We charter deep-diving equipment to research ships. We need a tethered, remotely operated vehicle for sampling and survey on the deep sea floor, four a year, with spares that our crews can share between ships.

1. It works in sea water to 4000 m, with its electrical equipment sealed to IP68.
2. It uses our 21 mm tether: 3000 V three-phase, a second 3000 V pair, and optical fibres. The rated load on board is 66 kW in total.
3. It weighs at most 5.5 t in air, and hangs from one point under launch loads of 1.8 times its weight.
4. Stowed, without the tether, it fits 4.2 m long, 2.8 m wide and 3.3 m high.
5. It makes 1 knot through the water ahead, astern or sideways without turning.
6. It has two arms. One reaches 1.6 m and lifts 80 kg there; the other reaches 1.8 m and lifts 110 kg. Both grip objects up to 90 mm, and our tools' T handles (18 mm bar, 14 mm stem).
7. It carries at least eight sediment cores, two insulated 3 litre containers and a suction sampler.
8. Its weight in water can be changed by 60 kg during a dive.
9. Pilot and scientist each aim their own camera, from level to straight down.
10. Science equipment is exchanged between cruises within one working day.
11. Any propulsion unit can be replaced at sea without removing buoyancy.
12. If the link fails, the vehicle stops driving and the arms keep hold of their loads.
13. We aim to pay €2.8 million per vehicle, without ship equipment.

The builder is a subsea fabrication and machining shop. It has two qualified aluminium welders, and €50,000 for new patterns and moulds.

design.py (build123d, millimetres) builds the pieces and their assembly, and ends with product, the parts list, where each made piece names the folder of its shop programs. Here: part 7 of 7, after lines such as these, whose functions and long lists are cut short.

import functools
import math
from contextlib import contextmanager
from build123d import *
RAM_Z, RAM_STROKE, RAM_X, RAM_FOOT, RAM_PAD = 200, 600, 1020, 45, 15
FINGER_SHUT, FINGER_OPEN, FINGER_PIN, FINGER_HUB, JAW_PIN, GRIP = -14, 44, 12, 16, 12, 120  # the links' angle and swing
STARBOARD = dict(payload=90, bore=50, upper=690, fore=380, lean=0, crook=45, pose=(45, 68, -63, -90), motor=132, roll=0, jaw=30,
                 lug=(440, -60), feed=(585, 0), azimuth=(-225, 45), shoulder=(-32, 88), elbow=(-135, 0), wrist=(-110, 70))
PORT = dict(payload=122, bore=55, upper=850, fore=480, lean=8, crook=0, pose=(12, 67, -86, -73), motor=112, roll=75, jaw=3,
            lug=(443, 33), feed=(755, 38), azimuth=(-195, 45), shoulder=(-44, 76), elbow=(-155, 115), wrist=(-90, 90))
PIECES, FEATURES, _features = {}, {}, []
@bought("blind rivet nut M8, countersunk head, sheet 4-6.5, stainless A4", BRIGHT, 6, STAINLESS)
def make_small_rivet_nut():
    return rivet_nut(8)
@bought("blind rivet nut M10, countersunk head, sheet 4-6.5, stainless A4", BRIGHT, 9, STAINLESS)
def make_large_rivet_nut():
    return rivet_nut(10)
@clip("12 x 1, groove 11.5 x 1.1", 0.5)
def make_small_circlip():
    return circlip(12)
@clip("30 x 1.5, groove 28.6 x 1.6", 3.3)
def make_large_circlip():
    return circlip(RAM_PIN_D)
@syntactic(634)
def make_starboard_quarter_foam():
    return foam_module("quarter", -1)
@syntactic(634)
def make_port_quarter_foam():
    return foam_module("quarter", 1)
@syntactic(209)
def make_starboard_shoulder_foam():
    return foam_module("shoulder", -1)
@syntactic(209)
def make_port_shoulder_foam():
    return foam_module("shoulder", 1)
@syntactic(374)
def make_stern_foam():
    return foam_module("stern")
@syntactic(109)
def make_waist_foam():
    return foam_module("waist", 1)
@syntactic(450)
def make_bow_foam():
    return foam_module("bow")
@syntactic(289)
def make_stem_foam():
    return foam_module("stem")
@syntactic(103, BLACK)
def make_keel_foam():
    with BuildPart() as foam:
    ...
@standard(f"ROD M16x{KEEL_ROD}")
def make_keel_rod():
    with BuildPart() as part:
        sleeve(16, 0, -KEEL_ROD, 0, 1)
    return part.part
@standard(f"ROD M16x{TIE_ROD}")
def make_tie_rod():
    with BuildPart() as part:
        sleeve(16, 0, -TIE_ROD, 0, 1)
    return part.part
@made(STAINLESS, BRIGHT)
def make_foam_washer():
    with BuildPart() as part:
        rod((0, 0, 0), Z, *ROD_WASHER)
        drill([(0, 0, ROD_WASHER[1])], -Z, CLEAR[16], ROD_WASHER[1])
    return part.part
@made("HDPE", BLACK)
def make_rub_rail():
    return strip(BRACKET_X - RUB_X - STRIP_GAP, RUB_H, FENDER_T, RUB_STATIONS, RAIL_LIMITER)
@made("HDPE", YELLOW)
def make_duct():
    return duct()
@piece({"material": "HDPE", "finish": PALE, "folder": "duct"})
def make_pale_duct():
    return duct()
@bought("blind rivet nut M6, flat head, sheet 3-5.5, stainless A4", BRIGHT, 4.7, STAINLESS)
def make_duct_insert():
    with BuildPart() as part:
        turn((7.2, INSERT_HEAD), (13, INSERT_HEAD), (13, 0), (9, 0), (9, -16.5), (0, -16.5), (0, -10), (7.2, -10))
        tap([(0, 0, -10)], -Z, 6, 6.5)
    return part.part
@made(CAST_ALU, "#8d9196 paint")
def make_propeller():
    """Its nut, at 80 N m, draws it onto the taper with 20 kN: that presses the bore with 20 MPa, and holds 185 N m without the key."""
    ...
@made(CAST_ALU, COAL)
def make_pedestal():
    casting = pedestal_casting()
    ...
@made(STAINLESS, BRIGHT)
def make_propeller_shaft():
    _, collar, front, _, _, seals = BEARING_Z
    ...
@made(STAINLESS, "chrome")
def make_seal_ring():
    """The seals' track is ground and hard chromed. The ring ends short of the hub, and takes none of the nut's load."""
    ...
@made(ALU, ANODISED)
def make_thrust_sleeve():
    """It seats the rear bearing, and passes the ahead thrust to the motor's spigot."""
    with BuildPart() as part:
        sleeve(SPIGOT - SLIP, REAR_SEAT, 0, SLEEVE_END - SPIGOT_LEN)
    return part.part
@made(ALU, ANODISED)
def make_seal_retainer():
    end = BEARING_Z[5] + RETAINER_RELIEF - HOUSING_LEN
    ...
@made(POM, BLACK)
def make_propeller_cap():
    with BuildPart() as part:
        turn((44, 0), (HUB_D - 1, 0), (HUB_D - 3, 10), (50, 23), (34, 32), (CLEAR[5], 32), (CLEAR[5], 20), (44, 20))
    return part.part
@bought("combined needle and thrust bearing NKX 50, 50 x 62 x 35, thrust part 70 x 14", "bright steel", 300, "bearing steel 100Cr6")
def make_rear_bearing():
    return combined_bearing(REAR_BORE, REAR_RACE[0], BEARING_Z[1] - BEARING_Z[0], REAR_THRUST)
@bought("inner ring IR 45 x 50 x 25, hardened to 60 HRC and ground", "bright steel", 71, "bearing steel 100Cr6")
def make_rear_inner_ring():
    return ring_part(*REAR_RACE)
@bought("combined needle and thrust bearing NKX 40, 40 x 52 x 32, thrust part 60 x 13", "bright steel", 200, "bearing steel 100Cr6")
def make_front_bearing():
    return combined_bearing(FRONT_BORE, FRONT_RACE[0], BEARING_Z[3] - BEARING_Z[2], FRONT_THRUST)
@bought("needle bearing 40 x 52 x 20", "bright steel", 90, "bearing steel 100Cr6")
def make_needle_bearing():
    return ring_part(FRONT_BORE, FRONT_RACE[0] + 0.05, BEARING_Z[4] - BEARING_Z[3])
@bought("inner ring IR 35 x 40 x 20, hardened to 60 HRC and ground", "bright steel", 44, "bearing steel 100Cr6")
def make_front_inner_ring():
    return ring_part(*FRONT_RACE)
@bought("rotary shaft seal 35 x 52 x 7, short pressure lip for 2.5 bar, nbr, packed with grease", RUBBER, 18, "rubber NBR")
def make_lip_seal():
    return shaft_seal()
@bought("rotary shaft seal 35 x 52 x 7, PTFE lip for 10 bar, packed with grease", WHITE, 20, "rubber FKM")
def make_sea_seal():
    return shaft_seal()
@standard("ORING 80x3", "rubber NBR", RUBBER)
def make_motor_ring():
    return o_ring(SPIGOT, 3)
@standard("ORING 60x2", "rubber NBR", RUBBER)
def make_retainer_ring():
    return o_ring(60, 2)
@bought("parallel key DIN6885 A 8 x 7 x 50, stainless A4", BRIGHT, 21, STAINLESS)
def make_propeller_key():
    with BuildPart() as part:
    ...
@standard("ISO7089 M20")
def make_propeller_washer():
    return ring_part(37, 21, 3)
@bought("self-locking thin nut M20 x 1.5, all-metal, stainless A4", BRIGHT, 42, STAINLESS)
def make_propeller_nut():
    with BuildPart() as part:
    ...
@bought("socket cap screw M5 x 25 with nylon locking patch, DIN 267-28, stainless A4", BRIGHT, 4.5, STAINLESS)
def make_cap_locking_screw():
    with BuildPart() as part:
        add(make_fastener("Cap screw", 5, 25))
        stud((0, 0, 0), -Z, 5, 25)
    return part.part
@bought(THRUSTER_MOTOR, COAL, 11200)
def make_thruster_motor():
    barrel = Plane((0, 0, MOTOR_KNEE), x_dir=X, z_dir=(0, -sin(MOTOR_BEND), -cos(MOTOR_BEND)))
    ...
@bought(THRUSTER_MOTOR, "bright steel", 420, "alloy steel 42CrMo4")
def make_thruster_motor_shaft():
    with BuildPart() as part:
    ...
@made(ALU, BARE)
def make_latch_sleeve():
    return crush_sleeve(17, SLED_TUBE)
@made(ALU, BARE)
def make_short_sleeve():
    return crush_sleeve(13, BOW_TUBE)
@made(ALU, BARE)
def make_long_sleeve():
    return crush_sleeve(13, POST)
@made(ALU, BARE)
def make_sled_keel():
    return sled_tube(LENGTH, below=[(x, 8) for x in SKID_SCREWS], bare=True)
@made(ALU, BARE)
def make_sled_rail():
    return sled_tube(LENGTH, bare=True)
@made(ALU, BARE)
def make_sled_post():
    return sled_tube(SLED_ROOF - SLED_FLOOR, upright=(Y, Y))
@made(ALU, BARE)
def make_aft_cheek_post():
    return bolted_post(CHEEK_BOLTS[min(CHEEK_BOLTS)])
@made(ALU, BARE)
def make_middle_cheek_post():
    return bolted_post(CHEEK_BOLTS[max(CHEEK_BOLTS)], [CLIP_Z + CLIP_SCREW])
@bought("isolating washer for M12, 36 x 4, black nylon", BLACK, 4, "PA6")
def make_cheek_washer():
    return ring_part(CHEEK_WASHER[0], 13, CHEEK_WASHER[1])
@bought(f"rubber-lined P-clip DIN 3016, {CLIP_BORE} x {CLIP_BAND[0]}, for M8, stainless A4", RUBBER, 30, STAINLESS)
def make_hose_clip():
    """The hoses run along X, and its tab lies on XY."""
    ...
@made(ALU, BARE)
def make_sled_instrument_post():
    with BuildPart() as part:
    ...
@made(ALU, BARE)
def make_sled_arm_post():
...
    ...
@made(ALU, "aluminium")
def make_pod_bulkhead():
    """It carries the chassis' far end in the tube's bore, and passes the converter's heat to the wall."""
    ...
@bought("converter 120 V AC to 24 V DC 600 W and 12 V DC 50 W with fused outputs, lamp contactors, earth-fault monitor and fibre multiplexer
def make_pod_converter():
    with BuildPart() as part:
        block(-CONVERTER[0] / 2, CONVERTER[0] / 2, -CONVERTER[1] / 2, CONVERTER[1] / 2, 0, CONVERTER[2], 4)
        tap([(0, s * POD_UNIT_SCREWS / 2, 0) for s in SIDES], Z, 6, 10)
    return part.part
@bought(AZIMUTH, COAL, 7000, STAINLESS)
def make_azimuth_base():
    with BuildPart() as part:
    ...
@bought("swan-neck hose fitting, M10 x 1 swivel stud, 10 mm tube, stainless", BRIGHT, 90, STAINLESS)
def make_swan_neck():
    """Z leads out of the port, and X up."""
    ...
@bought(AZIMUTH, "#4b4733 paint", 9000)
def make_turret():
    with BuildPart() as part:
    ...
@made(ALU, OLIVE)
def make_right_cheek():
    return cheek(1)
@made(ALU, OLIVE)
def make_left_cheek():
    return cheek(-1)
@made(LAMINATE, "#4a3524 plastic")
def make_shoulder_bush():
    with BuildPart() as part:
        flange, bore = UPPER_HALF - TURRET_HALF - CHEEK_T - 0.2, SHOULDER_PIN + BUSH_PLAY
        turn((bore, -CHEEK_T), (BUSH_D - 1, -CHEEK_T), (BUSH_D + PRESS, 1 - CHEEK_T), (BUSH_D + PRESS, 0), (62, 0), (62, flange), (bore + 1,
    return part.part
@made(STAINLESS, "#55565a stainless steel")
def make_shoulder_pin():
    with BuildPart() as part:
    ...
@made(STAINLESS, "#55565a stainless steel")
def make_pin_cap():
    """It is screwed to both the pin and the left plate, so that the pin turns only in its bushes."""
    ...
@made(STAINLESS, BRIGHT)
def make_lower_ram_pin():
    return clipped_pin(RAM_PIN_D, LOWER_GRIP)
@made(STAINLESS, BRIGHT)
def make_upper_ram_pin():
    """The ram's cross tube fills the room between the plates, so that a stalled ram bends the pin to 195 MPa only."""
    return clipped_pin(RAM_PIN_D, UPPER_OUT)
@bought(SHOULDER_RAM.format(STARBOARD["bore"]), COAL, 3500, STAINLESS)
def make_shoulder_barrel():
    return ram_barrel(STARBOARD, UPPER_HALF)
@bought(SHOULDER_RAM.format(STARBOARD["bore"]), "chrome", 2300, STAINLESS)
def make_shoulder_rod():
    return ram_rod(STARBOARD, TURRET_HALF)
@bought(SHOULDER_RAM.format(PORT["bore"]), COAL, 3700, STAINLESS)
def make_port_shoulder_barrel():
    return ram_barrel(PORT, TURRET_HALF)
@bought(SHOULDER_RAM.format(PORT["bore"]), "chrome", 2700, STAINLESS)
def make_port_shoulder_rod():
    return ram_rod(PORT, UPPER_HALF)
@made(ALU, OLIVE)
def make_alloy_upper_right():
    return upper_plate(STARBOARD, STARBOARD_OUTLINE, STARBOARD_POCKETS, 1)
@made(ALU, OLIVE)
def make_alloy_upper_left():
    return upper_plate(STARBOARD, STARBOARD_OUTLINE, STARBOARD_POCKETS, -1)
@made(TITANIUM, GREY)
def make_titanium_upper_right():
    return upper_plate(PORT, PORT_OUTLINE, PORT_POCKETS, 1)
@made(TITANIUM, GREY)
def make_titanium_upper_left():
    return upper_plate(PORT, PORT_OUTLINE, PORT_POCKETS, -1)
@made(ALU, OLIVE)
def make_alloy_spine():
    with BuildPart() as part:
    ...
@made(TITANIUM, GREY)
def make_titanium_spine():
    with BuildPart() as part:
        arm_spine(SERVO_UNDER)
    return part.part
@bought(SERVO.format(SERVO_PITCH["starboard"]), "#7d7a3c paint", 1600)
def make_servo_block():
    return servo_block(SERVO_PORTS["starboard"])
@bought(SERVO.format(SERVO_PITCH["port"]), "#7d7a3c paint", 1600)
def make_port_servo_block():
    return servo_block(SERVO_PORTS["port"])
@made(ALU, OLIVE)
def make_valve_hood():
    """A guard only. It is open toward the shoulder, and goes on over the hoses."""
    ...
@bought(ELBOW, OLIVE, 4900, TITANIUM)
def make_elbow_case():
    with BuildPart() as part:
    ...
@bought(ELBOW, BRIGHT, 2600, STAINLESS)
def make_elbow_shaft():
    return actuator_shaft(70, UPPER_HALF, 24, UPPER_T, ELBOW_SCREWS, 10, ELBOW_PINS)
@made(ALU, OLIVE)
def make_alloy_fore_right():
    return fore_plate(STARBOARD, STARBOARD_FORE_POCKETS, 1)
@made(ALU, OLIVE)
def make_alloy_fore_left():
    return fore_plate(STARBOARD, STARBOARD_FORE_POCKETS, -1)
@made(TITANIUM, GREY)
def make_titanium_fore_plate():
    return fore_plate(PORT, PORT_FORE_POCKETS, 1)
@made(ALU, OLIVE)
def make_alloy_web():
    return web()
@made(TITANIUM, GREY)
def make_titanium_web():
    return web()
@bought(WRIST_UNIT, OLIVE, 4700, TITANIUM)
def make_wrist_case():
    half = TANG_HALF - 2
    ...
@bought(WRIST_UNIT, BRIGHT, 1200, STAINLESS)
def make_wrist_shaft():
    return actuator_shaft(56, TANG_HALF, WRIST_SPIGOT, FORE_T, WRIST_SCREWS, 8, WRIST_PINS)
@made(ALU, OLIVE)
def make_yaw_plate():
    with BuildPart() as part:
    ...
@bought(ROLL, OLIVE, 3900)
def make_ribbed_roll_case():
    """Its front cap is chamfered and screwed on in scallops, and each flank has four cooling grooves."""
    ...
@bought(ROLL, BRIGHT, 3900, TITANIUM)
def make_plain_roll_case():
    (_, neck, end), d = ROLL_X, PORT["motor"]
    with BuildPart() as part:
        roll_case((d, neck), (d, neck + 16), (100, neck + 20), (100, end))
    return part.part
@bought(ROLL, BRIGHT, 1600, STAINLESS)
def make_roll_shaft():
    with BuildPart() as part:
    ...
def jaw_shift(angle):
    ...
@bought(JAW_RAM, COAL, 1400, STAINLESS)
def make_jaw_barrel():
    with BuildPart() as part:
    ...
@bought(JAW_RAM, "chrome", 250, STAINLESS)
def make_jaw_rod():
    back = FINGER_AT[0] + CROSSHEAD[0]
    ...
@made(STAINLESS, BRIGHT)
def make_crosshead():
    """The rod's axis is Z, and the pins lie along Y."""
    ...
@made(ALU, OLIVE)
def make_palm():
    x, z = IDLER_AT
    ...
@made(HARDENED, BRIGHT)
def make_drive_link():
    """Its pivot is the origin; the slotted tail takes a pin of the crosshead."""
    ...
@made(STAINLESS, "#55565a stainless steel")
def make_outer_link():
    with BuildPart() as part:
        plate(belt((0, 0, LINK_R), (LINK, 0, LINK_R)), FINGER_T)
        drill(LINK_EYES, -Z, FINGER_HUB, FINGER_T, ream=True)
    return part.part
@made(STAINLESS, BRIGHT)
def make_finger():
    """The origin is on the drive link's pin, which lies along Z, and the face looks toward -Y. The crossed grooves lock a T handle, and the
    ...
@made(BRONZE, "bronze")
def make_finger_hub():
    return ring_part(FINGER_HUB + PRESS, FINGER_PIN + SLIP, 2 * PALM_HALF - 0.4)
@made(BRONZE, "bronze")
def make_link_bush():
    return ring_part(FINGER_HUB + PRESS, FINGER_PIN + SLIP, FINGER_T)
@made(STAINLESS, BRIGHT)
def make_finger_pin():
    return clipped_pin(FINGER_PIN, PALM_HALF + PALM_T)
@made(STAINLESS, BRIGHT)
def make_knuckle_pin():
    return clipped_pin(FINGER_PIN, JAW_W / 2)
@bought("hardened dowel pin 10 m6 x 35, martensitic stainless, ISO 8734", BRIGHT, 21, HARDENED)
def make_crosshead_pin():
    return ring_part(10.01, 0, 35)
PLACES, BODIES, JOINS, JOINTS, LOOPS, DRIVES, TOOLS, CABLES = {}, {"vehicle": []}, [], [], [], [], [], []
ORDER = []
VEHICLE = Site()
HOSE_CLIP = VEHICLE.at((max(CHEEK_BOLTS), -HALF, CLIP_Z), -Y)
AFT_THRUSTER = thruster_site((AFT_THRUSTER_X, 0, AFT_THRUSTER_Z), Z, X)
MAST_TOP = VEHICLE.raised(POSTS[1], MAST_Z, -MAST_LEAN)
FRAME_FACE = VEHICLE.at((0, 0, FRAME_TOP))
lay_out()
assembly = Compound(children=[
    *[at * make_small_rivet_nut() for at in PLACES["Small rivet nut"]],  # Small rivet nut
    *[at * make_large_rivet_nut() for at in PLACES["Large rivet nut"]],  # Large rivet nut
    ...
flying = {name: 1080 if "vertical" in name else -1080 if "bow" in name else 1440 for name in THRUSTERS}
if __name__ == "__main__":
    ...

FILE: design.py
    reaching = {"starboard azimuth": -60, "starboard shoulder": -18, "starboard elbow": 65, "starboard pitch": 30, "starboard jaw": jaw_shift(FINGER_OPEN) - jaw_shift(STARBOARD["jaw"]),
                "port azimuth": 15, "port shoulder": -25, "port elbow": 75, "port pitch": -35, "port jaw": jaw_shift(FINGER_OPEN) - jaw_shift(PORT["jaw"]),
                "main camera pan": 25, "main camera tilt": 20, "upper camera pan": 30, "upper camera tilt": 25}
    gripping = {**reaching,
                "starboard shoulder": -38, "starboard pitch": 10, "starboard yaw": 25, "starboard roll": 90, "starboard jaw": jaw_shift(2) - jaw_shift(STARBOARD["jaw"]),
                "port shoulder": -50, "port yaw": -25, "port roll": -120, "port jaw": 0, "drawer": RAM_STROKE, "swing arm": 90}
    stowing = {**gripping,
               "starboard azimuth": -5, "starboard shoulder": 0, "starboard elbow": 35, "starboard pitch": -20, "starboard yaw": 0, "starboard roll": 180,
               "port azimuth": -25, "port shoulder": -10, "port elbow": 30, "port pitch": -30, "port yaw": 0, "port roll": 0,
               "main camera pan": -15, "main camera tilt": 35, "upper camera pan": -20, "upper camera tilt": 45}
    product = {
        "name": "Hydraulic science ROV, 4000 m, with tool sled and two manipulators",
        "yearly": 4,

        "pieces": PIECES,
        "bodies": BODIES,
        "joins": JOINS,
        "joints": JOINTS,
        "loops": LOOPS,
        "drives": DRIVES,
        "tools": TOOLS,
        # Rails
        #   3000 V three-phase, 15 A, from the ship down the tether to the transformer tank, and on by its own lead to the 56 kW pump motor
        #   3000 V, 3.3 A, on a second pair in the tether to the 10 kVA transformer; breakers and an insulation monitor on the ship guard both
        #   120 V, fused at 15 A, from the transformer to each pod, which draws 12 A
        #   120 V, 3.5 A from contactors in the pods, by the power lead and the terminal rail of each box, to each of the four 400 W lamps
        #   24 V, 25 A from the converter in each pod: by the power lead to its box's fused rail, and by a lead with RS-485 to each valve pack; each board has a 10 A fuse
        #   All four cameras are on fused 24 V ways of the port box, 2.6 A together; with both pan and tilt units, the arm, the deck lamp and the sled pack its pod gives 19 A
        #   12 V, 4 A from the same converters: 0.3 A to CTD and transmissometer from the port pod, and 0.1 A by the power lead and the fused rail to the starboard water probes
        #   207 bar oil from the tandem pump through a filter: 180 l/min to the thruster pack, 50 l/min to the arm and sled packs, 56 kW together at most.
        #   The thrusters share this flow, as on any such vehicle: the controller scales their demands, and only three reach full speed at once
        # Data: two of the tether's fibres go from the tank to the multiplexer in each pod, which carries video and serial lines to the ship
        #   Video: a coaxial line from each camera, through its box's rail and the signal lead, to the port pod
        #   RS-485, the same way, to each arm's servo block and each pan and tilt unit; sonar, gyro and probes have a serial line each
        # Drivers: seven boards, each with 20 low-side outputs (24 V, 2 A) in ten stations, and 6 sensor inputs; sockets without a lead are spares for science
        #   A valve coil takes 0.4 A, and a small lamp 2.1 A from both outputs of a station
        #   Thruster pack: two coils and two hoses for each of the seven motors
        #   Arm pack: pressure and return to each arm's servo block (24 V 1 A from the nearer box), which works all seven axes and reads their sensors; ballast pump
        #   Sled pack: drawer, suction pump and swing arm, through the couplings in the deck
        #   Starboard box: small lamps, sonar, gyro, water probes. Port box: deck lamp, cameras, and the pan and tilt units, 6.7 A each straight from the rail
        #   Pods: Doppler log, CTD and transmissometer, and the pump motor's temperature and water sensors
        #   Transponder, flasher and radio beacon run on their own batteries
        # The stop button is on the ship and opens both 3000 V contactors; without telemetry the boards centre every valve, and lock valves shut off the arms' oil
        "cables": CABLES,
        "order": ORDER,
        "balances": True,
        "show": [
            {"light": True, "seconds": 0.3},
            {"move": flying, "seconds": 1.3, "steady": True},
            {"move": reaching, "seconds": 1.5},
            {"move": gripping, "seconds": 1.5},
            {"move": stowing, "seconds": 1.5},
        ],
        "spec": {"grams": 4760000, "size": [3600, None, None], "volts": 3000, "watts": 66000, "ip": 68},
    }
